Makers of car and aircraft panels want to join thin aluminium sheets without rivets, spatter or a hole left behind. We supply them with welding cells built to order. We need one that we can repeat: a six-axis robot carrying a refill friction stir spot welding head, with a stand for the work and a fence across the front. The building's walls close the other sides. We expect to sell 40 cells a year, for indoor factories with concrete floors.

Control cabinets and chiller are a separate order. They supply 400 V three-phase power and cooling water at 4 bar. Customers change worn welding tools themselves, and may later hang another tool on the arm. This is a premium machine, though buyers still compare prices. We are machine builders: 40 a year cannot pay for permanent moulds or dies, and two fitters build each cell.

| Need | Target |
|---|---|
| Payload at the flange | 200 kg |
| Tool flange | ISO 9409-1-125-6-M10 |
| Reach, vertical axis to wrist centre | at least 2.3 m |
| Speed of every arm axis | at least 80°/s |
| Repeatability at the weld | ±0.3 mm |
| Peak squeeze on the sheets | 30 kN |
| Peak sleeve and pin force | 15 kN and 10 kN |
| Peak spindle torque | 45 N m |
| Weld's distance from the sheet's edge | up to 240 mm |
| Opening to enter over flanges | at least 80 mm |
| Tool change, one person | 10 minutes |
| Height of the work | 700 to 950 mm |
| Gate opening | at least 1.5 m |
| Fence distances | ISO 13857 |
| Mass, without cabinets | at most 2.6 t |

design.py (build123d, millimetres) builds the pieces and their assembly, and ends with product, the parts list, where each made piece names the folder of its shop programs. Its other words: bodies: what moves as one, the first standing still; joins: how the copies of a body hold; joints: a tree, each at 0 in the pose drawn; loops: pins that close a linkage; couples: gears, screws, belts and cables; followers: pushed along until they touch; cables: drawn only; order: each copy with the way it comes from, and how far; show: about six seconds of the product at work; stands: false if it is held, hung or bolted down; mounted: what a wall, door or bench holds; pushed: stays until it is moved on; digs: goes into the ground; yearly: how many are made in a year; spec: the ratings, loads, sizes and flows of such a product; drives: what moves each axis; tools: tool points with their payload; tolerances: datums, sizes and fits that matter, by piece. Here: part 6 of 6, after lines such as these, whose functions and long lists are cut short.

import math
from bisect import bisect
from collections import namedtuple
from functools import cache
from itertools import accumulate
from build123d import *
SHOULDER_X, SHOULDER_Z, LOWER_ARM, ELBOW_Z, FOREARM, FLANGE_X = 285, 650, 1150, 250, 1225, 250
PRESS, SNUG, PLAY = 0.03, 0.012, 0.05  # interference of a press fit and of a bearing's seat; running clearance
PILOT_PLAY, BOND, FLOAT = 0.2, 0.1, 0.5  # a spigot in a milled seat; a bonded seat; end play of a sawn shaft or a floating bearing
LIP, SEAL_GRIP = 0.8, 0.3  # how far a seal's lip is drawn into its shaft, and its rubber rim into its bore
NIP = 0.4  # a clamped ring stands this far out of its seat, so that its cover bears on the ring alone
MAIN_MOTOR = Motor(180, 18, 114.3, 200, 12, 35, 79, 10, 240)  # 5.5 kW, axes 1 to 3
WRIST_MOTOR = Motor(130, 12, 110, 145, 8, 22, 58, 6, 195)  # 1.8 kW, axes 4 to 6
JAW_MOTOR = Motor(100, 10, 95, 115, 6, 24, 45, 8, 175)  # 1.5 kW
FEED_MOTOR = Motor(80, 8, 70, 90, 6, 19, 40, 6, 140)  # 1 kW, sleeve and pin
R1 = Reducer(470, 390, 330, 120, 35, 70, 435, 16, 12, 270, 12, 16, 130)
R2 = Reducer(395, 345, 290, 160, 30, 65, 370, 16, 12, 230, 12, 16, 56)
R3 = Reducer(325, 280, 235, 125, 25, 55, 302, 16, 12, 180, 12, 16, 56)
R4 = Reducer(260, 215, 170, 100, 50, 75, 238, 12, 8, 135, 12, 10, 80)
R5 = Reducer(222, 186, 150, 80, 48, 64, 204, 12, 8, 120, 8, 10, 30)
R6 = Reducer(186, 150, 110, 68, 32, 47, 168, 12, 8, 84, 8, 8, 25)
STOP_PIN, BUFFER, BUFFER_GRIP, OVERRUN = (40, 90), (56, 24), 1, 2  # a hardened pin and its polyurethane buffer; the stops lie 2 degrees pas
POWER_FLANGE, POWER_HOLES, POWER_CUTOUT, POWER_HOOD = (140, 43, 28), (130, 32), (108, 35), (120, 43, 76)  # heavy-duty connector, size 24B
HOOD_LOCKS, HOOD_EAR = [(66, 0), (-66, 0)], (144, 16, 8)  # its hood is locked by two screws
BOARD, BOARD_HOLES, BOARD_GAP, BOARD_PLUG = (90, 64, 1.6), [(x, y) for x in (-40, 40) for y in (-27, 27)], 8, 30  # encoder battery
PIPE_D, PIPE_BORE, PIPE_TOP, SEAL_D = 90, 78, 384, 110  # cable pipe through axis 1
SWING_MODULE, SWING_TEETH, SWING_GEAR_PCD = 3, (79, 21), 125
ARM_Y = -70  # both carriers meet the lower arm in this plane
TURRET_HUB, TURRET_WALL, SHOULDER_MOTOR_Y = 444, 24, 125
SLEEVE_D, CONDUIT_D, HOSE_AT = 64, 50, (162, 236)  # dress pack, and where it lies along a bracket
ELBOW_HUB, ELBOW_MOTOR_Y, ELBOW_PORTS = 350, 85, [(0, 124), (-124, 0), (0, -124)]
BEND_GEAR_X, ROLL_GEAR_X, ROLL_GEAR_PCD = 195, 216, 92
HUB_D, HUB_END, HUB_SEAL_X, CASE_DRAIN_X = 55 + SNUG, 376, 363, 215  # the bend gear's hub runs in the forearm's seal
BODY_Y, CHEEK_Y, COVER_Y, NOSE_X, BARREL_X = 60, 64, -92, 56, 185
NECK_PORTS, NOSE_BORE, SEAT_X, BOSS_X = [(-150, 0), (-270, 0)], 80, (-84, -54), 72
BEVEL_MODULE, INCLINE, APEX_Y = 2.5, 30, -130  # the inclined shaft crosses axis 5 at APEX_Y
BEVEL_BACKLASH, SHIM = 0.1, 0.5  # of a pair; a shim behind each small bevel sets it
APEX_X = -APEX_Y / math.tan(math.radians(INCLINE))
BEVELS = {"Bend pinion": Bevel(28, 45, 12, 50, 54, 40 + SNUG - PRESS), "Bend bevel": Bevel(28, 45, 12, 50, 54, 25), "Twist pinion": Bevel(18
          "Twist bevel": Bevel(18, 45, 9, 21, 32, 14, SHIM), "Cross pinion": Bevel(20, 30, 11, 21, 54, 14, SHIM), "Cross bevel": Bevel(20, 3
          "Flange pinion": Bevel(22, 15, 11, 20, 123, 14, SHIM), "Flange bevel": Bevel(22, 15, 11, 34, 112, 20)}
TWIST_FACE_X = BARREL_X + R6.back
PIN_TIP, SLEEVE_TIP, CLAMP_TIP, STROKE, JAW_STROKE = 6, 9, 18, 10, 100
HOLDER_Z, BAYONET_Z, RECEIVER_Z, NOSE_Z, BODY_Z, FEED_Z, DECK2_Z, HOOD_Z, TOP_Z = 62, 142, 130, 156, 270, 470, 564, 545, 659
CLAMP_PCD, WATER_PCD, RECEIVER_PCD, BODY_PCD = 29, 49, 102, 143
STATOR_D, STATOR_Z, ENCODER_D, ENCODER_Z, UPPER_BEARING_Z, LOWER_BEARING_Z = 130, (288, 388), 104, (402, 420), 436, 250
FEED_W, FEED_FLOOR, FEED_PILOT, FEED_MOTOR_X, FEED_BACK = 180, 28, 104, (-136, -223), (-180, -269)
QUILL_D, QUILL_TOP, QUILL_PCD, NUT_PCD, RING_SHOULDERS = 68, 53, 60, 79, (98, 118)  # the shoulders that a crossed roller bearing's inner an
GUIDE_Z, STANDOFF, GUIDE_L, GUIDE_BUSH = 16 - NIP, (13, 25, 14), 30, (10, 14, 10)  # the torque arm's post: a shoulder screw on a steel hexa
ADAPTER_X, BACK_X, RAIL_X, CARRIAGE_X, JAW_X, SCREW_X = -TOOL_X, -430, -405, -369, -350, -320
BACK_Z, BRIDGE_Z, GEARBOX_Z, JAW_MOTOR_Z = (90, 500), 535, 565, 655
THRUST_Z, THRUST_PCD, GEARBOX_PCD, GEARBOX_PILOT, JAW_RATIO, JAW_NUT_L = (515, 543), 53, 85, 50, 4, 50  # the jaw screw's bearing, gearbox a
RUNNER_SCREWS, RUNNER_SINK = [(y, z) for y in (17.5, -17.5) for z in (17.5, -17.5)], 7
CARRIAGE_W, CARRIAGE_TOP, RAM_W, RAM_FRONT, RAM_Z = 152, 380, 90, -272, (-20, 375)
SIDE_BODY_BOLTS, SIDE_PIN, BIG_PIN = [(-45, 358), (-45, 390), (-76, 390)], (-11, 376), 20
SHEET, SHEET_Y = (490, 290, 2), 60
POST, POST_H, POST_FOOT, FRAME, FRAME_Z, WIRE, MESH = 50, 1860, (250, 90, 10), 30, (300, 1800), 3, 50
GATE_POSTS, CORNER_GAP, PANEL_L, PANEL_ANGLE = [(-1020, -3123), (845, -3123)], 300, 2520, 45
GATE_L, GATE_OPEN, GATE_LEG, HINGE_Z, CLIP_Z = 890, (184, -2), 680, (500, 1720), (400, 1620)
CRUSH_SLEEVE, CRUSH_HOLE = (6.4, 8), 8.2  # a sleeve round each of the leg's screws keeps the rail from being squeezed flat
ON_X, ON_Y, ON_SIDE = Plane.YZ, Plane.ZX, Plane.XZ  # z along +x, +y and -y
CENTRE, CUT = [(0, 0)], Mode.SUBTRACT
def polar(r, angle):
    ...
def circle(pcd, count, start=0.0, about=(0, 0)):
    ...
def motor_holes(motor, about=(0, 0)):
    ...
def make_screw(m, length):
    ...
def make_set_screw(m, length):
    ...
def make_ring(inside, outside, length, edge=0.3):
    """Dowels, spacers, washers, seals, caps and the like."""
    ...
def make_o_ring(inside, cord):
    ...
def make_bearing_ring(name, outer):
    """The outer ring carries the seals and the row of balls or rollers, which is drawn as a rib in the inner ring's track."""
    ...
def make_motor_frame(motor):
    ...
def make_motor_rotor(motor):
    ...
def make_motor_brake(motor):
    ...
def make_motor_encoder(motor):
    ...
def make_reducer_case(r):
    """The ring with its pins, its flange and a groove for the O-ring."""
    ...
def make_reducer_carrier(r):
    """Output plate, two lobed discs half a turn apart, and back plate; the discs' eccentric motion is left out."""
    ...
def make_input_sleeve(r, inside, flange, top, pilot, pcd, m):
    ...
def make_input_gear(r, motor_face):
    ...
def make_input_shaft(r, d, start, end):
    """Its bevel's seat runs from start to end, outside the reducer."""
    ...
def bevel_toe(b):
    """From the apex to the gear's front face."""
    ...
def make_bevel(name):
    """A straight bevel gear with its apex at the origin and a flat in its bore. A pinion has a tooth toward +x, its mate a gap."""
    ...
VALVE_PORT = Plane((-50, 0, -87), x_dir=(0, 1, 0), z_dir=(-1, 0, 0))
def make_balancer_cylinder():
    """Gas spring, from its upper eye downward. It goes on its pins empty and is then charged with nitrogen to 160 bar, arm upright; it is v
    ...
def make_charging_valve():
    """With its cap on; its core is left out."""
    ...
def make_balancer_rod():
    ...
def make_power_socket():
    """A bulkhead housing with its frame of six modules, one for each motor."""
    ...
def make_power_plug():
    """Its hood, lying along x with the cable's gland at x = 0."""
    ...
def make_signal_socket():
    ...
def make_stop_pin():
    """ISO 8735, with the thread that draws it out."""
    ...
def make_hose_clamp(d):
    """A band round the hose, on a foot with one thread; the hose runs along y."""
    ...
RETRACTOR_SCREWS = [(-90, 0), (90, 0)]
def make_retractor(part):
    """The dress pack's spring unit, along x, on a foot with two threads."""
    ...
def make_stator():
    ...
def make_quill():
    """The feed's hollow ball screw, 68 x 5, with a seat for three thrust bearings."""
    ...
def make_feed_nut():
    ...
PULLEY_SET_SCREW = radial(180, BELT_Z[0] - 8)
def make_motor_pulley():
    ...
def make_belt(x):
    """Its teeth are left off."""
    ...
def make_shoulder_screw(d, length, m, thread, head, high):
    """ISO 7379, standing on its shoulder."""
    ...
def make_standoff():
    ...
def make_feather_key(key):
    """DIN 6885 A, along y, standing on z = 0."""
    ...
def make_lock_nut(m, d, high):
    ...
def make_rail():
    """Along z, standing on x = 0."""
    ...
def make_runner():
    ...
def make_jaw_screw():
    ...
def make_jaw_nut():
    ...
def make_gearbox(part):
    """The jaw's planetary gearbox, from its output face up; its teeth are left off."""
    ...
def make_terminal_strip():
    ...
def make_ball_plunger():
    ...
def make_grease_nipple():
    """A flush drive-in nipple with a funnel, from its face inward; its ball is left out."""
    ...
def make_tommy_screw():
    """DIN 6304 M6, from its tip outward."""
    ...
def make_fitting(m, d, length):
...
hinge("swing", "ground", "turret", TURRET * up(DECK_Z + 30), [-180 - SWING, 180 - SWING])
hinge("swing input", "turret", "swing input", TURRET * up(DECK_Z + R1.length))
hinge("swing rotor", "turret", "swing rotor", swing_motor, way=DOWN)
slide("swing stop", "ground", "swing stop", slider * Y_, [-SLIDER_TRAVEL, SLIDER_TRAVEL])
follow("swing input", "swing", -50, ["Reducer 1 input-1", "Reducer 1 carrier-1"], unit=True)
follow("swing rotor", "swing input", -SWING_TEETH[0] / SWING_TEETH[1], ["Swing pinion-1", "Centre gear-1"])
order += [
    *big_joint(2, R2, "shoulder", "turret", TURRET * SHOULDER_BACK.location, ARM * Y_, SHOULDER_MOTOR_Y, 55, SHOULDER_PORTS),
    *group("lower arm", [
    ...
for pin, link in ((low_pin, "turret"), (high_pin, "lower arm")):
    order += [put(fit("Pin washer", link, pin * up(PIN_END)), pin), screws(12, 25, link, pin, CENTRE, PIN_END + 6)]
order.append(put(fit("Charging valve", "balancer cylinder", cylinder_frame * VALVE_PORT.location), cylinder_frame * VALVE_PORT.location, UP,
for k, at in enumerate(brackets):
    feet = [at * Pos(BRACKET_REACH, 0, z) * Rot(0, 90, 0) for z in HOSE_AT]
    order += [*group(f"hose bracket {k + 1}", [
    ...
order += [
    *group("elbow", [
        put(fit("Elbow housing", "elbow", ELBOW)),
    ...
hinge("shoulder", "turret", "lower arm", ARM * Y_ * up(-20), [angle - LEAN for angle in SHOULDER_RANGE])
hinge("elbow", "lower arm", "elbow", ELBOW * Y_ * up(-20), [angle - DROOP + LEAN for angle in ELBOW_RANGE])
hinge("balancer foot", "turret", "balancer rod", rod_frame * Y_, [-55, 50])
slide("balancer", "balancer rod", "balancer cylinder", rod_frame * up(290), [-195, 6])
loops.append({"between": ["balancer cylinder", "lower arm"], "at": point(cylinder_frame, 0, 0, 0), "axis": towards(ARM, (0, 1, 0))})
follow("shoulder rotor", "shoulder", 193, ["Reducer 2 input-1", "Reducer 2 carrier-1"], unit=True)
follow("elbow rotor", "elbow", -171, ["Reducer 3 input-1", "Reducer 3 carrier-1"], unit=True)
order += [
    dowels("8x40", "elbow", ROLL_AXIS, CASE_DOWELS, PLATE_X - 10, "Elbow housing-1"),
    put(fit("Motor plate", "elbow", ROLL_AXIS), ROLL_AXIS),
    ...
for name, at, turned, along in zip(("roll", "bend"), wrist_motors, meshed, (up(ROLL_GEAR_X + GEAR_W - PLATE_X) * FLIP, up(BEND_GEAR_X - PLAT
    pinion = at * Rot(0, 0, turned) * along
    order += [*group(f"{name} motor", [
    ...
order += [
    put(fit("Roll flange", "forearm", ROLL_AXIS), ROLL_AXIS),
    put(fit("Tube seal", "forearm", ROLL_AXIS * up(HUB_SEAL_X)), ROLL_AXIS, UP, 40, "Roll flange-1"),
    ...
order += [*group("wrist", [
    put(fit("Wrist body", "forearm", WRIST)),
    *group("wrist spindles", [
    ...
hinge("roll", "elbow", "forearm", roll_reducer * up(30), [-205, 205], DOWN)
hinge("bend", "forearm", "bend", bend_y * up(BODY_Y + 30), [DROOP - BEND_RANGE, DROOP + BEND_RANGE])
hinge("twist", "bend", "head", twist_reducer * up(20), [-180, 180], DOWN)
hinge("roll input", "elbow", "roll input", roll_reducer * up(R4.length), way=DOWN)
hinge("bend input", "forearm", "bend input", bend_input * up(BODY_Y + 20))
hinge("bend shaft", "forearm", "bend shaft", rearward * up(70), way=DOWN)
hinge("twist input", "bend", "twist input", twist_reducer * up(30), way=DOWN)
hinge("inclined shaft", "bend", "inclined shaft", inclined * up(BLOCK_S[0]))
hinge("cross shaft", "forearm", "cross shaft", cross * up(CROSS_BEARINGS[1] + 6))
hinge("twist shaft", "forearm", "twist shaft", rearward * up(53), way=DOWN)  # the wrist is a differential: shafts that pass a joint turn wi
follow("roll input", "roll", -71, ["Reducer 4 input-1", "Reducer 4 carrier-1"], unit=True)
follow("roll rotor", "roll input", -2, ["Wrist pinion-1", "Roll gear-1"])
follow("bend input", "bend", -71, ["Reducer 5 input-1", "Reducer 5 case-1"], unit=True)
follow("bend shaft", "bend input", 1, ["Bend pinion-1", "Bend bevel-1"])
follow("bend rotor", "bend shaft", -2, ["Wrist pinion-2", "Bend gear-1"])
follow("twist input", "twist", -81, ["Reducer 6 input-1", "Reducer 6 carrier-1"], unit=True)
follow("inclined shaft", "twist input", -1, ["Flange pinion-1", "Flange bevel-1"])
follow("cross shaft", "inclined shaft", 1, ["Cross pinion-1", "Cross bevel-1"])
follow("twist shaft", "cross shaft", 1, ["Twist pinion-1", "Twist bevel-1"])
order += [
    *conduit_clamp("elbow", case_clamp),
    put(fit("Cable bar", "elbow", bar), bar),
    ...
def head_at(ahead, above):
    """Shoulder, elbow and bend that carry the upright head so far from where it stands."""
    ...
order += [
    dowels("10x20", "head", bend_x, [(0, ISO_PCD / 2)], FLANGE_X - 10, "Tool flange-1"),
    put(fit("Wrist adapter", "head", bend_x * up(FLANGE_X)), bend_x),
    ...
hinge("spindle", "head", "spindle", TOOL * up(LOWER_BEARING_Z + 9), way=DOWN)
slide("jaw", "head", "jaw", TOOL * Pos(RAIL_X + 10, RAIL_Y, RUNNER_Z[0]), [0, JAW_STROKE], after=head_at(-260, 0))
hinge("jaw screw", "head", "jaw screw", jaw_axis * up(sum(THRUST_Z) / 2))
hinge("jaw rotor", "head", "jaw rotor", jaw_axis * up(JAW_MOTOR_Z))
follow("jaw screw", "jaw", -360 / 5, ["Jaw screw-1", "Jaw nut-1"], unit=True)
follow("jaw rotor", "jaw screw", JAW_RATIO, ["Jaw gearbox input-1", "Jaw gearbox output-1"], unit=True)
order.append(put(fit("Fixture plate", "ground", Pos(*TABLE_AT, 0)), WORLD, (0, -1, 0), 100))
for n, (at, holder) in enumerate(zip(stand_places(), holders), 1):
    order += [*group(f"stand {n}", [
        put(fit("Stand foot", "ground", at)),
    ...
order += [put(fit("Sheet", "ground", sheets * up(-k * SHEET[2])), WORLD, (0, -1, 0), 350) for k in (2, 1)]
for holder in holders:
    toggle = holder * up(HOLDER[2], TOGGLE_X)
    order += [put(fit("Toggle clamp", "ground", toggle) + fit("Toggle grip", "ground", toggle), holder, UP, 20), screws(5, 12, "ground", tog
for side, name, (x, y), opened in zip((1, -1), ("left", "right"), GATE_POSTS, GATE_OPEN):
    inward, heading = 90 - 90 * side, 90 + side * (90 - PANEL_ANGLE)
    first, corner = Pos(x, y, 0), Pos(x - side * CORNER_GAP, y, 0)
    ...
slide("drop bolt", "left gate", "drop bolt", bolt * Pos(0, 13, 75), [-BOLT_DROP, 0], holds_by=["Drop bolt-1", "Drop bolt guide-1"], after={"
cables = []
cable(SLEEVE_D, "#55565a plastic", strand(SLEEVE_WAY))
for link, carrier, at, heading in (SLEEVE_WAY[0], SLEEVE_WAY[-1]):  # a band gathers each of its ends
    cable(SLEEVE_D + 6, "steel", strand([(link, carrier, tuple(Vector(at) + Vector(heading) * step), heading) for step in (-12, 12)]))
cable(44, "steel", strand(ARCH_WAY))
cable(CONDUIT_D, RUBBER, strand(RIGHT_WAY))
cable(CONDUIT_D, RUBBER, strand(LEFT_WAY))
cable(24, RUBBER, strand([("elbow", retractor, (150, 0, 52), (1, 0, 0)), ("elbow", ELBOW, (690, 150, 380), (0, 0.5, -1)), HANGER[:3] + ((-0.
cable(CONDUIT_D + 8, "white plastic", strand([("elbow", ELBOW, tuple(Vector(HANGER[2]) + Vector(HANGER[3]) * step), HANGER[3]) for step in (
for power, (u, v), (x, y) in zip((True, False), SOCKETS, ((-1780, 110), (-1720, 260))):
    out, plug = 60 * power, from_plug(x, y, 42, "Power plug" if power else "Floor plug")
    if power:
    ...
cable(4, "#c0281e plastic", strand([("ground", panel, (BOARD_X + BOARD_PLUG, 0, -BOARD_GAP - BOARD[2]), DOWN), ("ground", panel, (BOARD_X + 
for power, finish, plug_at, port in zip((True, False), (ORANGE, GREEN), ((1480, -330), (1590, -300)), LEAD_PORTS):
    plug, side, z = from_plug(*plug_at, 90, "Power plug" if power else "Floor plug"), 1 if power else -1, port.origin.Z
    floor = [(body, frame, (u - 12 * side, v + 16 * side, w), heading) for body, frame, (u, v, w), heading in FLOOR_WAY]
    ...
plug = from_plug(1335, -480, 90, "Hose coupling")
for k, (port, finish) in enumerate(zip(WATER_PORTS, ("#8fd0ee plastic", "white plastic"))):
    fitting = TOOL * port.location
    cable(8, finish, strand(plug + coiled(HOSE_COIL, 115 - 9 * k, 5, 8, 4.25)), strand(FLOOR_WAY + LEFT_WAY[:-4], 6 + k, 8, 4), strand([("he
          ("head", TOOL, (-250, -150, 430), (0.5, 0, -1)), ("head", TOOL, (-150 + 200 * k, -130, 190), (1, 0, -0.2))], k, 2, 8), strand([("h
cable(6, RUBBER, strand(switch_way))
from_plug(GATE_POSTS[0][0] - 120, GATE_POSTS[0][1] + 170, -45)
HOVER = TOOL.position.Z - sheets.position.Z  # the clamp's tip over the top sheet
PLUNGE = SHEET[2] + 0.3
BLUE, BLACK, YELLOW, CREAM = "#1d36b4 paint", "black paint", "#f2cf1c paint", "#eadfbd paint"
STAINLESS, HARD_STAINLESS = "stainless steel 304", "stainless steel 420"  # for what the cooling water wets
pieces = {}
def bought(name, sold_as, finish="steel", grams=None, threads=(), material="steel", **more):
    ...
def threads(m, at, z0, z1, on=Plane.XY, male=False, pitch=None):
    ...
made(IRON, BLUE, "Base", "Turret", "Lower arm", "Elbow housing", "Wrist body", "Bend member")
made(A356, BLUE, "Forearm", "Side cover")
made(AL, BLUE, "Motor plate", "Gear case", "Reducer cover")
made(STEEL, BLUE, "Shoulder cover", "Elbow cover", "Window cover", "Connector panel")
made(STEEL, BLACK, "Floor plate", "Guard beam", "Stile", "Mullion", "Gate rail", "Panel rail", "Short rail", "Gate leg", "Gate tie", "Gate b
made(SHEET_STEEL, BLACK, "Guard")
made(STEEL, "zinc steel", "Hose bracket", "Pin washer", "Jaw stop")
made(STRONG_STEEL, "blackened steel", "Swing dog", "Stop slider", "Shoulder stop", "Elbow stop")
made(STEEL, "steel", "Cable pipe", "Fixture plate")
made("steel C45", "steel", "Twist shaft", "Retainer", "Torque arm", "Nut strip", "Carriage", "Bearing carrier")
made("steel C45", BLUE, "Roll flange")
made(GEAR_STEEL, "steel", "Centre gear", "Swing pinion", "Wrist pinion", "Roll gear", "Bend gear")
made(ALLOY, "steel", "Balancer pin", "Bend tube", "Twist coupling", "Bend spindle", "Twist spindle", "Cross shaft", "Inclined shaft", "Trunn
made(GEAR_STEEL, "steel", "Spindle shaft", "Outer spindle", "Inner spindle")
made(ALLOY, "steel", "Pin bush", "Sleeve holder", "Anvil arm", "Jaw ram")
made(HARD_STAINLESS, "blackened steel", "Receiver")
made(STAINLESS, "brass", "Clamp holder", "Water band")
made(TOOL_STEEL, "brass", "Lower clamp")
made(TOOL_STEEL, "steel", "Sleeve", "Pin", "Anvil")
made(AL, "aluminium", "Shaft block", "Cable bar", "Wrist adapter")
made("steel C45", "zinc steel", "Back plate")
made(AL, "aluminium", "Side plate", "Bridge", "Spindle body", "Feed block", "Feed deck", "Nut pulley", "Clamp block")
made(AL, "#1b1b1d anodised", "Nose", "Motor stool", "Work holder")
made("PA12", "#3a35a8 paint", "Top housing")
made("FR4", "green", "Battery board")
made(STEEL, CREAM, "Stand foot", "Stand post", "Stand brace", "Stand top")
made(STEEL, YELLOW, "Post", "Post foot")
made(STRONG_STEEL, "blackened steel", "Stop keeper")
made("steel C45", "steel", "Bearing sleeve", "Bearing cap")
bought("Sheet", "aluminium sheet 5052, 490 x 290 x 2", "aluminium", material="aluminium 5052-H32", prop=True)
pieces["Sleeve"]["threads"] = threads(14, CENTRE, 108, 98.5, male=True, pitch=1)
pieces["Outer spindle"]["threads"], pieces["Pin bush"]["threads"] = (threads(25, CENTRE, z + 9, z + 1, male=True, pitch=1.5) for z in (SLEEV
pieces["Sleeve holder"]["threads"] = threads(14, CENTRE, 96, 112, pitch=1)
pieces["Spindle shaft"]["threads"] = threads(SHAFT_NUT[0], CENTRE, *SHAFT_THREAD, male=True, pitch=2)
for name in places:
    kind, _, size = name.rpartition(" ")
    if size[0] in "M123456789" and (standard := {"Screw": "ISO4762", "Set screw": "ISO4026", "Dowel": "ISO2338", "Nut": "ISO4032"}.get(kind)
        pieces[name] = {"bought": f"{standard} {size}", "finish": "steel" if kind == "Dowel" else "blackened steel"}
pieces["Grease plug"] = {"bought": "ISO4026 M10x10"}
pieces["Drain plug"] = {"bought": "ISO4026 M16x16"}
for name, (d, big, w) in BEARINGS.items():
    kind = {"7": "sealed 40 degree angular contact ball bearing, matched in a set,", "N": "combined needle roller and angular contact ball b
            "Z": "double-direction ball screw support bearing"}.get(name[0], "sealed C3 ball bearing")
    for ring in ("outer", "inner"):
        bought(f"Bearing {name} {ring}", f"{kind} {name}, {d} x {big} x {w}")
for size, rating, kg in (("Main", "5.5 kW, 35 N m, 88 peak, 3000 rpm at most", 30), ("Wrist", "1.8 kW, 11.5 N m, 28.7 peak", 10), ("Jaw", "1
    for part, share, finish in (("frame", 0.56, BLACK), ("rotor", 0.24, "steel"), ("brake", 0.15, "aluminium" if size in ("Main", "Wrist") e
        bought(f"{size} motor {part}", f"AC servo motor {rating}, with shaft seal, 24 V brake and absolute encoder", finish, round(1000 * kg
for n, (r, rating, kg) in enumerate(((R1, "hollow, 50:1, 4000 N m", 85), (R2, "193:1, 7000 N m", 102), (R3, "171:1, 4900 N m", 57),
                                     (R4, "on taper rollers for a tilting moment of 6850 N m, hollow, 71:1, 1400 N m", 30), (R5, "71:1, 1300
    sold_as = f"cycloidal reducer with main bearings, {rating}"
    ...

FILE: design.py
for name, b in BEVELS.items():
    bought(name, f"hardened bevel gear, module {BEVEL_MODULE}, {b.teeth} teeth, {2 * b.cone} degree shafts, bore {round(b.bore)}, {name.split()[1]}")
for part, grams, port in (("cylinder", 27000, threads(10, CENTRE, 0, -10, VALVE_PORT, pitch=1)), ("rod", 7000, ())):
    bought(f"Balancer {part}", "rechargeable gas spring 25 kN, stroke 200, with bushed eyes", BLUE, grams, port)
bought("Charging valve", "nitrogen charging and venting valve M10 x 1, with seal and cap", "zinc steel", threads=threads(10, CENTRE, 0, -8, male=True, pitch=1))
for part, grams in (("screw", 900), ("nut", 800)):
    bought(f"Feed {part}", "hollow ball screw 68 x 5", grams=grams, threads=threads(4, circle(QUILL_PCD, 6, 30), QUILL_TOP - NIP, QUILL_TOP - NIP - 10) if part == "screw" else threads(4, circle(NUT_PCD, 6), 34, 24))
bought("Jaw screw", "ball screw 25 x 5, seven circuits, 48 kN static", threads=threads(20, CENTRE, THRUST_Z[1] + 19, THRUST_Z[1] - 1, male=True, pitch=1))
bought("Jaw nut", "ball screw 25 x 5, seven circuits, 48 kN static")
bought("Jaw screw nut", "precision lock nut KMT 4, M20 x 1", threads=threads(20, CENTRE, 0, 18, pitch=1))
bought("Spindle nut", "self-locking lock nut KMK 5, M25 x 1.5", threads=threads(25, CENTRE, 0, 9, pitch=1.5))
bought("Shaft nut", "self-locking lock nut KMK 12, M60 x 2", threads=threads(SHAFT_NUT[0], CENTRE, 0, SHAFT_NUT[2], pitch=2))
for name, (d, big, length) in (("Lower", LOWER_BUSH), ("Upper", UPPER_BUSH)):
    bought(f"{name} bush", f"plain bearing bush {d} x {big} x {length}, CuSn8", "bronze", material="bronze")
bought("Nose wiper", "radial shaft seal 40 x 52 x 7, FKM", "black rubber", material="rubber FKM")
bought("Grease nipple", "drive-in funnel grease nipple DIN 3405, 6", "zinc steel")
for part, grams in (("stator", 5200), ("rotor", 1600)):
    bought(f"Spindle {part}", "frameless servo motor 6.3 kW, 20 N m, 45 peak, 3000 rpm", "copper" if part == "stator" else "steel", grams)
    bought(f"Encoder {part}", "hollow shaft resolver 104 x 55", "dark grey paint", 200)
bought("Rail", "profile rail roller guide, size 25, 57 kN static a runner")
bought("Runner", "profile rail roller guide, size 25, 57 kN static a runner", threads=threads(6, RUNNER_SCREWS, CARRIAGE_X - RAIL_X, CARRIAGE_X - RAIL_X - 9, ON_X))
gearbox_top = JAW_MOTOR_Z - GEARBOX_Z
for part, grams, tapped_holes in (("case", 2400, threads(6, circle(GEARBOX_PCD, 4, 45), 0, 14) + threads(6, motor_holes(JAW_MOTOR), gearbox_top, gearbox_top - 14)), ("output", 500, ()), ("input", 300, ())):
    bought(f"Jaw gearbox {part}", f"planetary gearbox {JAW_RATIO}:1, 60 N m, keyed hollow output", BLACK if part == "case" else "steel", grams, tapped_holes)
bought("Ball plunger", "press-in spring ball plunger 3 x 4, stainless, 3.5 N", material=STAINLESS)
bought("Terminal strip", "terminal strip, 14 spring terminals", "#2fa04a plastic", 110, material="PA6")
bought("Floor anchor", "concrete screw anchor of size 12, with a flanged hexagon head", "zinc steel")
bought("Motor pulley", "toothed pulley HTD 5M, 40 teeth, keyed", "aluminium", threads=threads(6, CENTRE, 19, FEED_MOTOR.shaft / 2, PULLEY_SET_SCREW), material="aluminium")
for name, key in (("Outer", OUTER_KEY), ("Inner", INNER_KEY)):
    bought(f"{name} key", f"hardened feather key DIN 6885 A {key.width} x {key.height} x {key.length}")
bought("Sleeve belt", "toothed belt HTD 580-5M-15", "black rubber", material="rubber CR")
bought("Pin belt", "toothed belt HTD 750-5M-15", "black rubber", material="rubber CR")
bought("Guide screw", f"shoulder screw ISO 7379, {GUIDE_BUSH[0]} x {GUIDE_L}, M8", threads=threads(8, CENTRE, 0, -13, male=True))
bought("Guide spacer", "steel hexagon standoff M8 x 25, 13 across flats, male and female", "zinc steel",
       threads=threads(8, CENTRE, 0, -STANDOFF[2], male=True) + threads(8, CENTRE, STANDOFF[1], STANDOFF[1] - STANDOFF[2]))
bought("Guide bush", "oil-filled sintered bronze bush 10 x 14 x 10", "bronze", material="bronze")
bought("Crush sleeve", "spacer 6.4 x 8 x 30", "zinc steel")
bought("Tommy screw", "tommy screw DIN 6304 M6", threads=threads(6, CENTRE, 44, 0, male=True))
bought("Port seal", "O-ring 3 x 1, FKM", "black rubber", material="rubber FKM")
bought("Pipe seal", "radial shaft seal 90 x 110 x 12, NBR", "black rubber", material="rubber NBR")
bought("Tube seal", "radial shaft seal 55 x 70 x 8, NBR", "black rubber", material="rubber NBR")
bought("Pipe grommet", f"cable grommet for a bore of {PIPE_BORE}, EPDM", "black rubber", material="rubber EPDM")
bought("Earth lug", "crimp ring terminal M6 for the earth wire, toothed", "nickel", material="copper")
bought("Nose cap", "end cap seal 80 x 8, NBR on a steel case", "black rubber", material="rubber NBR")
bought("Lead socket", "M23 socket, keyed, thread M16 x 1.5", "nickel", 60, threads(16, CENTRE, 0, -8, male=True, pitch=1.5))
bought("Water fitting", "push-in hose fitting M8 x 1", "nickel", 15, threads(8, CENTRE, 0, -8, male=True, pitch=1))
bought("Power socket", "heavy-duty socket size 24B, coded, screw locking, six modules of 3 x 40 A and 4 x 10 A, and earth", "aluminium", 450,
       threads(6, HOOD_LOCKS, POWER_FLANGE[2], POWER_FLANGE[2] - 14), "aluminium")
bought("Power plug", "heavy-duty plug size 24B, coded, modules of 3 x 40 A and 4 x 10 A, and earth", "grey paint", 600, material="aluminium")
bought("Signal socket", "circular socket M27, keyed, 28 signal contacts", "nickel", 110)
bought("Stop pin", f"hardened and ground dowel pin ISO 8735, {STOP_PIN[0]} m6 x {STOP_PIN[1]}")
bought("Dowel 20x90", f"hardened and ground dowel pin ISO 8734, {BIG_PIN} m6 x {RAM_W}")  # the anvil arm's two, which carry the jaw's moment
bought("Stop buffer", f"polyurethane buffer ring {STOP_PIN[0] - BUFFER_GRIP} x {BUFFER[0]} x {BUFFER[1]}, 92 Shore A", "black rubber", material="rubber PU")
bought("Floor plug", "circular signal plug, keyed", "black plastic", 150, material="PA6-GF30")
bought("Hose coupling", "twin quick coupling for 8 mm water hoses", "brass", 300, material="brass")
bought("Pinion washer", "large washer ISO 7093, 5.3 x 15 x 1.2")
bought("Bevel shim", "shim ring DIN 988, 14 x 20, 0.5 as drawn and chosen at assembly")
bought("Board spacer", "spacer 3.2 x 6 x 8", "white plastic", material="PA6")
for name, d in (("Sleeve", SLEEVE_D), ("Conduit", CONDUIT_D)):
    bought(f"{name} clamp", f"dress pack clamp {d}", "aluminium", threads=threads(8, CENTRE, 0, 12), material="aluminium")
bought("Retractor tube", "dress pack spring retractor", "chrome", 2400, threads(6, RETRACTOR_SCREWS, 0, 12))
bought("Retractor cap", "dress pack spring retractor", "grey plastic", 200)
bought("Toggle clamp", "upright toggle clamp, 2 kN", "blackened steel")
bought("Toggle grip", "upright toggle clamp, 2 kN", "#f2b81c plastic", material="PVC")
for name in ("Gate", "Panel", "Short"):
    bought(f"{name} mesh", f"welded wire mesh 50 x 50 x 3, cut for the {name.lower()} frame", BLACK)
bought("Post cap", "tube end cap 50 x 50", "black plastic", material="HDPE")
bought("Panel clip", "fence panel clip, straight", "dark grey paint")
bought("Corner clip", "fence panel clip, 45 degrees", "dark grey paint")
for part in ("pin", "knuckle"):
    bought(f"Hinge {part}", "weld-on lift-off hinge, pin 12", "steel")
bought("Castor fork", "castor 75 with an expanding stem clamp", "steel")
bought("Castor wheel", "castor 75 with an expanding stem clamp", "black rubber", material="rubber")
for name in ("Drop bolt", "Drop bolt guide"):
    bought(name, "weld-on drop bolt 16, with a friction spring that holds it up", "blackened steel")
bought("Gate switch", "two-channel safety switch with solenoid guard lock, 24 V, holds 2 kN", "black plastic", 500, material="PA6-GF30")
bought("Gate actuator", "coded bolt for the guard lock", "blackened steel", 250)


def copies(piece, shape):
    return [at * shape for at in places[piece]]


if __name__ == "__main__":
    assembly = Compound(children=[
        *copies("Floor plate", make_floor_plate()),  # Floor plate
        *copies("Turret", make_turret()),  # Turret
        *copies("Reducer 1 case", make_reducer_case(R1)),  # Reducer 1 case
        *copies("Reducer 1 seal", make_ring(R1.carrier - 2 * LIP, R1.carrier + 14, 7.5)),  # Reducer 1 seal
        *copies("Reducer 1 carrier", make_reducer_carrier(R1)),  # Reducer 1 carrier
        *copies("Reducer 1 input", make_input_sleeve(R1, 96, 150, R1.length + 12, 104, SWING_GEAR_PCD, 8)),  # Reducer 1 input
        *copies("Reducer 1 O-ring", make_o_ring(R1.pilot - 5.4, 3)),  # Reducer 1 O-ring
        *copies("Centre gear", make_centre_gear()),  # Centre gear
        *copies("Base", make_base()),  # Base
        *copies("Cable pipe", make_cable_pipe()),  # Cable pipe
        *copies("Pipe seal", make_ring(PIPE_D - 3 * LIP, SEAL_D + SEAL_GRIP, 12)),  # Pipe seal
        *copies("Pipe grommet", make_grommet()),  # Pipe grommet
        *copies("Earth lug", make_earth_lug()),  # Earth lug
        *copies("Connector panel", make_connector_panel()),  # Connector panel
        *copies("Power socket", make_power_socket()),  # Power socket
        *copies("Signal socket", make_signal_socket()),  # Signal socket
        *copies("Power plug", make_power_plug()),  # Power plug
        *copies("Swing dog", make_swing_dog()),  # Swing dog
        *copies("Stop slider", make_stop_slider()),  # Stop slider
        *copies("Stop keeper", make_stop_keeper()),  # Stop keeper
        *copies("Stop pin", make_stop_pin()),  # Stop pin
        *copies("Stop buffer", make_ring(STOP_PIN[0] - BUFFER_GRIP, *BUFFER, 1)),  # Stop buffer
        *copies("Board spacer", make_ring(3.2, 6, BOARD_GAP)),  # Board spacer
        *copies("Battery board", make_battery_board()),  # Battery board
        *copies("Main motor frame", make_motor_frame(MAIN_MOTOR)),  # Main motor frame
        *copies("Main motor brake", make_motor_brake(MAIN_MOTOR)),  # Main motor brake
        *copies("Main motor encoder", make_motor_encoder(MAIN_MOTOR)),  # Main motor encoder
        *copies("Main motor rotor", make_motor_rotor(MAIN_MOTOR)),  # Main motor rotor
        *copies("Swing pinion", make_swing_pinion()),  # Swing pinion
        *copies("Reducer 2 case", make_reducer_case(R2)),  # Reducer 2 case
        *copies("Reducer 2 seal", make_ring(R2.carrier - 2 * LIP, R2.carrier + 14, 7.5)),  # Reducer 2 seal
        *copies("Reducer 2 carrier", make_reducer_carrier(R2)),  # Reducer 2 carrier
        *copies("Reducer 2 input", make_input_gear(R2, SHOULDER_MOTOR_Y - ARM_Y)),  # Reducer 2 input
        *copies("Reducer 2 O-ring", make_o_ring(R2.pilot - 5.4, 3)),  # Reducer 2 O-ring
        *copies("Lower arm", make_lower_arm()),  # Lower arm
        *copies("Shoulder stop", make_shoulder_stop()),  # Shoulder stop
        *copies("Elbow stop", make_elbow_stop()),  # Elbow stop
        *copies("Shoulder cover", make_shoulder_cover()),  # Shoulder cover
        *copies("Window cover", make_window_cover()),  # Window cover
        *copies("Balancer pin", make_balancer_pin()),  # Balancer pin
        *copies("Balancer rod", make_balancer_rod()),  # Balancer rod
        *copies("Balancer cylinder", make_balancer_cylinder()),  # Balancer cylinder
        *copies("Charging valve", make_charging_valve()),  # Charging valve
        *copies("Pin washer", make_pin_washer()),  # Pin washer
        *copies("Hose bracket", make_hose_bracket()),  # Hose bracket
        *copies("Sleeve clamp", make_hose_clamp(SLEEVE_D)),  # Sleeve clamp
        *copies("Conduit clamp", make_hose_clamp(CONDUIT_D)),  # Conduit clamp
        *copies("Elbow housing", make_elbow_housing()),  # Elbow housing
        *copies("Reducer 3 case", make_reducer_case(R3)),  # Reducer 3 case
        *copies("Reducer 3 seal", make_ring(R3.carrier - 2 * LIP, R3.carrier + 14, 7.5)),  # Reducer 3 seal
        *copies("Reducer 3 carrier", make_reducer_carrier(R3)),  # Reducer 3 carrier
        *copies("Reducer 3 input", make_input_gear(R3, ELBOW_MOTOR_Y - ARM_Y)),  # Reducer 3 input
        *copies("Reducer 3 O-ring", make_o_ring(R3.pilot - 5.4, 3)),  # Reducer 3 O-ring
        *copies("Elbow cover", make_elbow_cover()),  # Elbow cover
        *copies("Motor plate", make_motor_plate()),  # Motor plate
        *copies("Wrist motor frame", make_motor_frame(WRIST_MOTOR)),  # Wrist motor frame
        *copies("Wrist motor brake", make_motor_brake(WRIST_MOTOR)),  # Wrist motor brake
        *copies("Wrist motor encoder", make_motor_encoder(WRIST_MOTOR)),  # Wrist motor encoder
        *copies("Wrist motor rotor", make_motor_rotor(WRIST_MOTOR)),  # Wrist motor rotor
        *copies("Twist coupling", make_twist_coupling()),  # Twist coupling
        *copies("Bend gear", make_bend_gear()),  # Bend gear
        *copies("Bearing 6812 outer", make_bearing_ring("6812", True)),  # Bearing 6812 outer
        *copies("Bearing 6812 inner", make_bearing_ring("6812", False)),  # Bearing 6812 inner
        *copies("Gear case", make_gear_case()),  # Gear case
        *copies("Reducer 4 case", make_reducer_case(R4)),  # Reducer 4 case
        *copies("Reducer 4 seal", make_ring(R4.carrier - 2 * LIP, R4.carrier + 14, 7.5)),  # Reducer 4 seal
        *copies("Reducer 4 carrier", make_reducer_carrier(R4)),  # Reducer 4 carrier
        *copies("Reducer 4 input", make_input_sleeve(R4, 60, 110, R4.length + 16, 72, ROLL_GEAR_PCD, 6)),  # Reducer 4 input
        *copies("Reducer 4 O-ring", make_o_ring(R4.pilot - 5.4, 3)),  # Reducer 4 O-ring
        *copies("Roll gear", make_roll_gear()),  # Roll gear
        *copies("Wrist pinion", make_wrist_pinion()),  # Wrist pinion
        *copies("Bearing 6811 outer", make_bearing_ring("6811", True)),  # Bearing 6811 outer
        *copies("Bearing 6811 inner", make_bearing_ring("6811", False)),  # Bearing 6811 inner
        *copies("Roll flange", make_roll_flange()),  # Roll flange
        *copies("Tube seal", make_ring(HUB_D - 2 * LIP, 70 + SEAL_GRIP, 8)),  # Tube seal
        *copies("Forearm", make_forearm()),  # Forearm
        *copies("Twist shaft", make_twist_shaft()),  # Twist shaft
        *copies("Bend tube", make_bend_tube()),  # Bend tube
        *copies("Wrist body", make_wrist_body()),  # Wrist body
        *copies("Bend spindle", make_bend_spindle()),  # Bend spindle
        *copies("Bearing 6008 outer", make_bearing_ring("6008", True)),  # Bearing 6008 outer
        *copies("Bearing 6008 inner", make_bearing_ring("6008", False)),  # Bearing 6008 inner
        *copies("Bend pinion", make_bevel("Bend pinion")),  # Bend pinion
        *copies("Twist spindle", make_twist_spindle()),  # Twist spindle
        *copies("Bearing 6805 outer", make_bearing_ring("6805", True)),  # Bearing 6805 outer
        *copies("Bearing 6805 inner", make_bearing_ring("6805", False)),  # Bearing 6805 inner
        *copies("Bearing 6903 outer", make_bearing_ring("6903", True)),  # Bearing 6903 outer
        *copies("Bearing 6903 inner", make_bearing_ring("6903", False)),  # Bearing 6903 inner
        *copies("Twist pinion", make_bevel("Twist pinion")),  # Twist pinion
        *copies("Bevel shim", make_ring(14.1, 20, SHIM, 0)),  # Bevel shim
        *copies("Nose cap", make_ring(0, NOSE_BORE + SEAL_GRIP, 8)),  # Nose cap
        *copies("Bend member", make_bend_member()),  # Bend member
        *copies("Trunnion", make_trunnion()),  # Trunnion
        *copies("Bearing 6203 outer", make_bearing_ring("6203", True)),  # Bearing 6203 outer
        *copies("Bearing 6203 inner", make_bearing_ring("6203", False)),  # Bearing 6203 inner
        *copies("Cross shaft", make_cross_shaft()),  # Cross shaft
        *copies("Twist bevel", make_bevel("Twist bevel")),  # Twist bevel
        *copies("Bearing 6816 outer", make_bearing_ring("6816", True)),  # Bearing 6816 outer
        *copies("Bearing 6816 inner", make_bearing_ring("6816", False)),  # Bearing 6816 inner
        *copies("Cross pinion", make_bevel("Cross pinion")),  # Cross pinion
        *copies("Pinion washer", make_ring(5.3, 15, 1.2)),  # Pinion washer
        *copies("Reducer 5 case", make_reducer_case(R5)),  # Reducer 5 case
        *copies("Reducer 5 seal", make_ring(R5.carrier - 2 * LIP, R5.carrier + 14, 7.5)),  # Reducer 5 seal
        *copies("Reducer 5 carrier", make_reducer_carrier(R5)),  # Reducer 5 carrier
        *copies("Reducer 5 input", make_input_shaft(R5, 25, bevel_toe(BEVELS["Bend bevel"]) - BODY_Y, BEVELS["Bend bevel"].back - BODY_Y)),  # Reducer 5 input
        *copies("Reducer 5 O-ring", make_o_ring(R5.pilot - 5.4, 3)),  # Reducer 5 O-ring
        *copies("Bend bevel", make_bevel("Bend bevel")),  # Bend bevel
        *copies("Reducer cover", make_reducer_cover()),  # Reducer cover
        *copies("Reducer 6 case", make_reducer_case(R6)),  # Reducer 6 case
        *copies("Reducer 6 seal", make_ring(R6.carrier - 2 * LIP, R6.carrier + 14, 7.5)),  # Reducer 6 seal
        *copies("Reducer 6 carrier", make_reducer_carrier(R6)),  # Reducer 6 carrier
        *copies("Reducer 6 input", make_input_shaft(R6, 20, TWIST_FACE_X - APEX_X + bevel_toe(BEVELS["Flange bevel"]), TWIST_FACE_X - APEX_X + BEVELS["Flange bevel"].back)),  # Reducer 6 input
        *copies("Reducer 6 O-ring", make_o_ring(R6.pilot - 5.4, 3)),  # Reducer 6 O-ring
        *copies("Flange bevel", make_bevel("Flange bevel")),  # Flange bevel
        *copies("Shaft block", make_shaft_block()),  # Shaft block
        *copies("Bearing NKIA5902 outer", make_bearing_ring("NKIA5902", True)),  # Bearing NKIA5902 outer
        *copies("Bearing NKIA5902 inner", make_bearing_ring("NKIA5902", False)),  # Bearing NKIA5902 inner
        *copies("Inclined shaft", make_inclined_shaft()),  # Inclined shaft
        *copies("Cross bevel", make_bevel("Cross bevel")),  # Cross bevel
        *copies("Flange pinion", make_bevel("Flange pinion")),  # Flange pinion
        *copies("Side cover", make_side_cover()),  # Side cover
        *copies("Tool flange", make_tool_flange()),  # Tool flange
        *copies("Cable bar", make_cable_bar()),  # Cable bar
        *copies("Guard beam", make_guard_beam()),  # Guard beam
        *copies("Guard", make_guard()),  # Guard
        *copies("Retractor tube", make_retractor("tube")),  # Retractor tube
        *copies("Retractor cap", make_retractor("cap")),  # Retractor cap
        *copies("Wrist adapter", make_wrist_adapter()),  # Wrist adapter
        *copies("Back plate", make_back_plate()),  # Back plate
        *copies("Rail", make_rail()),  # Rail
        *copies("Runner", make_runner()),  # Runner
        *copies("Jaw ram", make_jaw_ram()),  # Jaw ram
        *copies("Anvil arm", make_anvil_arm()),  # Anvil arm
        *copies("Carriage", make_carriage()),  # Carriage
        *copies("Anvil", make_anvil()),  # Anvil
        *copies("Jaw nut", make_jaw_nut()),  # Jaw nut
        *copies("Jaw screw", make_jaw_screw()),  # Jaw screw
        *copies("Jaw stop", make_jaw_stop()),  # Jaw stop
        *copies("Spindle body", make_spindle_body()),  # Spindle body
        *copies("Bearing carrier", make_bearing_carrier()),  # Bearing carrier
        *copies("Bearing 6010 outer", make_bearing_ring("6010", True)),  # Bearing 6010 outer
        *copies("Bearing 6010 inner", make_bearing_ring("6010", False)),  # Bearing 6010 inner
        *copies("Encoder stator", make_ring(72, ENCODER_D - BOND, ENCODER_Z[1] - ENCODER_Z[0])),  # Encoder stator
        *copies("Spindle stator", make_stator()),  # Spindle stator
        *copies("Spindle shaft", make_spindle_shaft()),  # Spindle shaft
        *copies("Upper bush", make_ring(UPPER_BUSH[0], UPPER_BUSH[1] + PRESS, UPPER_BUSH[2])),  # Upper bush
        *copies("Lower bush", make_ring(LOWER_BUSH[0], LOWER_BUSH[1] + PRESS, LOWER_BUSH[2])),  # Lower bush
        *copies("Spindle rotor", make_ring(60, 83, 80)),  # Spindle rotor
        *copies("Encoder rotor", make_ring(55, 71, ENCODER_Z[1] - ENCODER_Z[0])),  # Encoder rotor
        *copies("Bearing 6012 outer", make_bearing_ring("6012", True)),  # Bearing 6012 outer
        *copies("Bearing 6012 inner", make_bearing_ring("6012", False)),  # Bearing 6012 inner
        *copies("Shaft nut", make_lock_nut(*SHAFT_NUT)),  # Shaft nut
        *copies("Bearing sleeve", make_bearing_sleeve()),  # Bearing sleeve
        *copies("Bearing cap", make_bearing_cap()),  # Bearing cap
        *copies("Outer spindle", make_outer_spindle()),  # Outer spindle
        *copies("Ball plunger", make_ball_plunger()),  # Ball plunger
        *copies("Outer key", make_feather_key(OUTER_KEY)),  # Outer key
        *copies("Grease nipple", make_grease_nipple()),  # Grease nipple
        *copies("Inner spindle", make_inner_spindle()),  # Inner spindle
        *copies("Inner key", make_feather_key(INNER_KEY)),  # Inner key
        *copies("Nose", make_nose()),  # Nose
        *copies("Nose wiper", make_ring(WIPER[0] - 2 * LIP, WIPER[1] + SEAL_GRIP, WIPER[2])),  # Nose wiper
        *copies("Receiver", make_receiver()),  # Receiver
        *copies("Port seal", make_o_ring(3, 1)),  # Port seal
        *copies("Feed block", make_feed_block()),  # Feed block
        *copies("Feed motor frame", make_motor_frame(FEED_MOTOR)),  # Feed motor frame
        *copies("Feed motor brake", make_motor_brake(FEED_MOTOR)),  # Feed motor brake
        *copies("Feed motor encoder", make_motor_encoder(FEED_MOTOR)),  # Feed motor encoder
        *copies("Feed motor rotor", make_motor_rotor(FEED_MOTOR)),  # Feed motor rotor
        *copies("Motor pulley", make_motor_pulley()),  # Motor pulley
        *copies("Nut strip", make_nut_strip()),  # Nut strip
        *copies("Feed nut", make_feed_nut()),  # Feed nut
        *copies("Feed screw", make_quill()),  # Feed screw
        *copies("Bearing RB9016 outer", make_bearing_ring("RB9016", True)),  # Bearing RB9016 outer
        *copies("Bearing RB9016 inner", make_bearing_ring("RB9016", False)),  # Bearing RB9016 inner
        *copies("Retainer", make_retainer()),  # Retainer
        *copies("Nut pulley", make_nut_pulley()),  # Nut pulley
        *copies("Bearing 7205 outer", make_bearing_ring("7205", True)),  # Bearing 7205 outer
        *copies("Bearing 7205 inner", make_bearing_ring("7205", False)),  # Bearing 7205 inner
        *copies("Spindle nut", make_lock_nut(25, 38, 9)),  # Spindle nut
        *copies("Guide spacer", make_standoff()),  # Guide spacer
        *copies("Torque arm", make_torque_arm()),  # Torque arm
        *copies("Guide bush", make_ring(GUIDE_BUSH[0] + 2 * PLAY, GUIDE_BUSH[1] + PRESS, GUIDE_BUSH[2])),  # Guide bush
        *copies("Guide screw", make_shoulder_screw(GUIDE_BUSH[0], GUIDE_L, 8, 13, 16, 7)),  # Guide screw
        *copies("Sleeve belt", make_belt(FEED_MOTOR_X[0])),  # Sleeve belt
        *copies("Pin bush", make_pin_bush()),  # Pin bush
        *copies("Feed deck", make_feed_deck()),  # Feed deck
        *copies("Pin belt", make_belt(FEED_MOTOR_X[1])),  # Pin belt
        *copies("Lead socket", make_fitting(16, 24, 30)),  # Lead socket
        *copies("Water fitting", make_fitting(8, 12, 16)),  # Water fitting
        *copies("Side plate", make_side_plate()),  # Side plate
        *copies("Bridge", make_bridge()),  # Bridge
        *copies("Bearing ZKLF2068 outer", make_bearing_ring("ZKLF2068", True)),  # Bearing ZKLF2068 outer
        *copies("Bearing ZKLF2068 inner", make_bearing_ring("ZKLF2068", False)),  # Bearing ZKLF2068 inner
        *copies("Jaw screw nut", make_lock_nut(20, 38, 18)),  # Jaw screw nut
        *copies("Jaw gearbox case", make_gearbox("case")),  # Jaw gearbox case
        *copies("Jaw gearbox output", make_gearbox("output")),  # Jaw gearbox output
        *copies("Jaw gearbox input", make_gearbox("input")),  # Jaw gearbox input
        *copies("Motor stool", make_motor_stool()),  # Motor stool
        *copies("Jaw motor frame", make_motor_frame(JAW_MOTOR)),  # Jaw motor frame
        *copies("Jaw motor brake", make_motor_brake(JAW_MOTOR)),  # Jaw motor brake
        *copies("Jaw motor encoder", make_motor_encoder(JAW_MOTOR)),  # Jaw motor encoder
        *copies("Jaw motor rotor", make_motor_rotor(JAW_MOTOR)),  # Jaw motor rotor
        *copies("Top housing", make_top_housing()),  # Top housing
        *copies("Strip plate", make_strip_plate()),  # Strip plate
        *copies("Terminal strip", make_terminal_strip()),  # Terminal strip
        *copies("Clamp block", make_clamp_block()),  # Clamp block
        *copies("Clamp holder", make_clamp_holder()),  # Clamp holder
        *copies("Water band", make_water_band()),  # Water band
        *copies("Lower clamp", make_lower_clamp()),  # Lower clamp
        *copies("Sleeve holder", make_sleeve_holder()),  # Sleeve holder
        *copies("Sleeve", make_sleeve()),  # Sleeve
        *copies("Pin", make_pin()),  # Pin
        *copies("Tommy screw", make_tommy_screw()),  # Tommy screw

        *copies("Fixture plate", make_fixture_plate()),  # Fixture plate
        *copies("Stand foot", make_stand_foot()),  # Stand foot
        *copies("Stand post", make_stand_post()),  # Stand post
        *copies("Stand brace", make_stand_brace()),  # Stand brace
        *copies("Stand top", make_stand_top()),  # Stand top
        *copies("Work holder", make_work_holder()),  # Work holder
        *copies("Sheet", make_sheet()),  # Sheet
        *copies("Toggle clamp", make_toggle_clamp()),  # Toggle clamp
        *copies("Toggle grip", make_toggle_grip()),  # Toggle grip
        *copies("Post foot", make_post_foot()),  # Post foot
        *copies("Post", make_post()),  # Post
        *copies("Floor anchor", make_floor_anchor()),  # Floor anchor
        *copies("Crush sleeve", make_ring(*CRUSH_SLEEVE, FRAME, 0.1)),  # Crush sleeve
        *copies("Panel clip", make_panel_clip(0)),  # Panel clip
        *copies("Hinge pin", make_hinge_half(True)),  # Hinge pin
        *copies("Post cap", make_post_cap()),  # Post cap
        *copies("Corner clip", make_panel_clip(PANEL_ANGLE)),  # Corner clip
        *copies("Stile", make_stile()),  # Stile
        *copies("Short rail", make_short_rail()),  # Short rail
        *copies("Short mesh", make_mesh(SHORT_L - 40)),  # Short mesh
        *copies("Panel rail", make_panel_rail()),  # Panel rail
        *copies("Mullion", make_mullion()),  # Mullion
        *copies("Panel mesh", make_mesh(BAY - 10)),  # Panel mesh
        *copies("Gate rail", make_gate_rail()),  # Gate rail
        *copies("Gate mesh", make_mesh(GATE_L - 40)),  # Gate mesh
        *copies("Gate bar", make_gate_bar()),  # Gate bar
        *copies("Gate tie", make_gate_tie()),  # Gate tie
        *copies("Gate leg", make_gate_leg()),  # Gate leg
        *copies("Leg plate", make_leg_plate()),  # Leg plate
        *copies("Hinge knuckle", make_hinge_half(False)),  # Hinge knuckle
        *copies("Latch plate", make_latch_plate()),  # Latch plate
        *copies("Drop bolt guide", make_drop_bolt(False)),  # Drop bolt guide
        *copies("Drop bolt", make_drop_bolt(True)),  # Drop bolt
        *copies("Switch plate", make_switch_plate()),  # Switch plate
        *copies("Gate switch", make_gate_switch()),  # Gate switch
        *copies("Castor fork", make_castor(False)),  # Castor fork
        *copies("Castor wheel", make_castor(True)),  # Castor wheel
        *copies("Gate actuator", make_gate_actuator()),  # Gate actuator
        *copies("Floor plug", make_floor_plug()),  # Floor plug
        *copies("Hose coupling", make_floor_plug()),  # Hose coupling
        *copies("Dowel 5x20", make_ring(0, 5, 20)),  # Dowel 5x20
        *copies("Dowel 6x14", make_ring(0, 6, 14)),  # Dowel 6x14
        *copies("Dowel 6x18", make_ring(0, 6, 18)),  # Dowel 6x18
        *copies("Dowel 8x20", make_ring(0, 8, 20)),  # Dowel 8x20
        *copies("Dowel 8x40", make_ring(0, 8, 40)),  # Dowel 8x40
        *copies("Dowel 10x20", make_ring(0, 10, 20)),  # Dowel 10x20
        *copies("Dowel 12x24", make_ring(0, 12, 24)),  # Dowel 12x24
        *copies("Dowel 12x30", make_ring(0, 12, 30)),  # Dowel 12x30
        *copies("Dowel 20x24", make_ring(0, 20, 24)),  # Dowel 20x24
        *copies("Dowel 20x90", make_ring(0, 20, 90)),  # Dowel 20x90
        *copies("Grease plug", make_set_screw(10, 10)),  # Grease plug
        *copies("Drain plug", make_set_screw(16, 16)),  # Drain plug
        *copies("Screw M3x14", make_screw(3, 14)),  # Screw M3x14
        *copies("Screw M4x8", make_screw(4, 8)),  # Screw M4x8
        *copies("Screw M4x12", make_screw(4, 12)),  # Screw M4x12
        *copies("Screw M5x12", make_screw(5, 12)),  # Screw M5x12
        *copies("Screw M5x16", make_screw(5, 16)),  # Screw M5x16
        *copies("Screw M5x40", make_screw(5, 40)),  # Screw M5x40
        *copies("Screw M6x12", make_screw(6, 12)),  # Screw M6x12
        *copies("Screw M6x16", make_screw(6, 16)),  # Screw M6x16
        *copies("Screw M6x20", make_screw(6, 20)),  # Screw M6x20
        *copies("Screw M6x25", make_screw(6, 25)),  # Screw M6x25
        *copies("Screw M6x30", make_screw(6, 30)),  # Screw M6x30
        *copies("Screw M6x40", make_screw(6, 40)),  # Screw M6x40
        *copies("Screw M6x45", make_screw(6, 45)),  # Screw M6x45
        *copies("Screw M8x16", make_screw(8, 16)),  # Screw M8x16
        *copies("Screw M8x20", make_screw(8, 20)),  # Screw M8x20
        *copies("Screw M8x25", make_screw(8, 25)),  # Screw M8x25
        *copies("Screw M8x30", make_screw(8, 30)),  # Screw M8x30
        *copies("Screw M8x35", make_screw(8, 35)),  # Screw M8x35
        *copies("Screw M8x40", make_screw(8, 40)),  # Screw M8x40
        *copies("Screw M8x45", make_screw(8, 45)),  # Screw M8x45
        *copies("Screw M8x80", make_screw(8, 80)),  # Screw M8x80
        *copies("Screw M8x100", make_screw(8, 100)),  # Screw M8x100
        *copies("Screw M10x25", make_screw(10, 25)),  # Screw M10x25
        *copies("Screw M10x30", make_screw(10, 30)),  # Screw M10x30
        *copies("Screw M10x35", make_screw(10, 35)),  # Screw M10x35
        *copies("Screw M10x40", make_screw(10, 40)),  # Screw M10x40
        *copies("Screw M10x80", make_screw(10, 80)),  # Screw M10x80
        *copies("Screw M12x25", make_screw(12, 25)),  # Screw M12x25
        *copies("Screw M12x30", make_screw(12, 30)),  # Screw M12x30
        *copies("Screw M12x35", make_screw(12, 35)),  # Screw M12x35
        *copies("Screw M12x40", make_screw(12, 40)),  # Screw M12x40
        *copies("Screw M12x50", make_screw(12, 50)),  # Screw M12x50
        *copies("Screw M12x55", make_screw(12, 55)),  # Screw M12x55
        *copies("Screw M12x60", make_screw(12, 60)),  # Screw M12x60
        *copies("Screw M12x65", make_screw(12, 65)),  # Screw M12x65
        *copies("Screw M12x70", make_screw(12, 70)),  # Screw M12x70
        *copies("Screw M16x60", make_screw(16, 60)),  # Screw M16x60
        *copies("Screw M20x70", make_screw(20, 70)),  # Screw M20x70
        *copies("Set screw M6x8", make_set_screw(6, 8)),  # Set screw M6x8
        *copies("Set screw M6x10", make_set_screw(6, 10)),  # Set screw M6x10
        *copies("Set screw M8x20", make_set_screw(8, 20)),  # Set screw M8x20
        *copies("Nut M6", make_nut(6, 10, 5.2)),  # Nut M6
    ])

TAB_LAND, TAB_AT = WATER_PCD / 2, polar(HOLDER_D / 2 + 3, BAYONET_TURN)
anchors = [f"Floor anchor-{n + 1}" for n in range(len(places["Floor anchor"]))]
product = {
    "name": "Refill friction stir spot welding robot",
    "yearly": 40,
    "pieces": pieces,
    "bodies": bodies,
    "joins": joins,
    "joints": joints,
    "loops": loops,
    "couples": couples,
    "followers": [{"joint": "swing stop", "between": ["Stop buffer-1", "Swing dog-1"], "pushed": True}],
    # A peak is the limit set in the driver. With the 200 kg that the head is part of, and the balancer's help, the shoulder holds 3300 N m at full reach (5300 at most)
    # and the elbow 3950. Ranges are the controller's; axes 1 to 3 have their stops 2 degrees farther on
    "drives": [
        {"joint": "swing", "by": ["Main motor frame-1", "Main motor rotor-1"], "rated": 4000, "peak": 10000, "speed": 95, "brake": True},
        {"joint": "shoulder", "by": ["Main motor frame-2", "Main motor rotor-2"], "rated": 5600, "peak": 14000, "speed": 90, "brake": True},
        {"joint": "elbow", "by": ["Main motor frame-3", "Main motor rotor-3"], "rated": 4800, "peak": 12000, "speed": 95, "brake": True},
        {"joint": "roll", "by": ["Wrist motor frame-2", "Wrist motor rotor-2"], "rated": 1300, "peak": 3200, "speed": 120, "brake": True},
        {"joint": "bend", "by": ["Wrist motor frame-3", "Wrist motor rotor-3"], "rated": 1300, "peak": 3200, "speed": 120, "brake": True, "with": "roll"},
        {"joint": "twist", "by": ["Wrist motor frame-1", "Wrist motor rotor-1"], "rated": 700, "peak": 1750, "speed": 190, "brake": True, "with": "roll"},
        # The jaw opposes sleeve and pin together, and leaves the clamp 7 kN at their rated forces and 5 kN at their peaks.
        {"joint": "jaw", "by": ["Jaw motor frame-1", "Jaw motor rotor-1"], "rated": 21000, "peak": 30000, "speed": 100, "brake": True},
        {"joint": "spindle", "by": ["Spindle stator-1", "Spindle rotor-1"], "rated": 20, "peak": 45, "speed": 18000},
        {"joint": "sleeve", "by": ["Feed motor frame-1", "Feed motor rotor-1"], "rated": 7000, "peak": 15000, "speed": 40, "brake": True},
        {"joint": "pin", "by": ["Feed motor frame-2", "Feed motor rotor-2"], "rated": 7000, "peak": 10000, "speed": 40, "brake": True},
    ],
    "tools": [{"on": "Tool flange-1", "at": point(BEND, FLANGE_X, 0, 0), "payload_kg": 200}],
    "tolerances": {  # the clamp holder's tabs and their groove are gauged, so that the bayonet keeps its room
        "Clamp holder": {"general": "ISO 2768-mK", "datums": [[0, -TAB_LAND, BAYONET_Z]], "features": [{"at": [*TAB_AT, BAYONET_Z - TAB_T], "place": 0.03}]},
        "Receiver": {"general": "ISO 2768-mK", "datums": [[0, -TAB_LAND, BAYONET_Z]], "features": [{"at": [*TAB_AT, BAYONET_Z - TAB_T - TAB_PLAY], "place": 0.03}]},
        "together": [["Jaw ram", "Anvil arm"]],  # both pins carry the jaw's moment on their whole round, so their holes take a last reaming in line at assembly
    },
    "cables": cables,
    "order": order,
    "show": [
        {"move": {"spindle": 720, "sleeve": -PLUNGE, "pin": 1.25 * PLUNGE}, "seconds": 0.4, "steady": True},
        {"move": {"spindle": 1440, "sleeve": 0, "pin": 0}, "seconds": 0.4, "steady": True},
        {"move": head_at(0, 0.1 - HOVER), "seconds": 0.4},
        {"move": {"jaw": round(JAW_STROKE - 2 * SHEET[2] - 0.2, 1)}, "seconds": 0.6},
        {"move": {"spindle": 2160, "pin": 1.25 * PLUNGE}, "seconds": 0.3, "steady": True},
        {"move": {"spindle": 2880, "pin": 0}, "seconds": 0.3, "steady": True},
        {"move": {"jaw": 0, **head_at(0, 0)}, "seconds": 0.6},
        {"move": head_at(-260, 0), "seconds": 0.6},
        {"move": head_at(-260, 520), "seconds": 0.7},
        {"move": {**head_at(-100, 650), "swing": 35, "bend": 36}, "seconds": 0.7},
        {"move": {"roll": 36, "twist": -60}, "seconds": 0.5},
        {"move": {"roll": 0, "twist": 0}, "seconds": 0.5},
        {"move": {"swing": 0, **head_at(-260, 520)}, "seconds": 0.7},
        {"move": head_at(-260, 0), "seconds": 0.6},
        {"move": head_at(0, 0), "seconds": 0.6},
    ],
    "spec": {
        "grams": 2300000,  # arm 1130 kg; head 140, floor plate 170, fixture 730 and fence 130 are estimates
        "loads": [{"joint": "jaw", "newtons": 30000}, {"joint": "sleeve", "newtons": 15000}, {"joint": "pin", "newtons": 10000}, {"joint": "spindle", "newton_metres": 45}],
        "mates": [["Tool flange-1", "PCD 125"]],
        "flows": [{"of": "water", "bar": 4, "bore": 2.5, **{end: point(TOOL * port.location, 0, 0, 12) for end, port in zip(("in", "out"), WATER_PORTS)}}],
    },
    "stands": False,
    "mounted": ["Floor plate-1", "Fixture plate-1", *[f"Post foot-{n}" for n in range(1, 7)], *anchors],
    "digs": ["Drop bolt-1", *anchors],
}
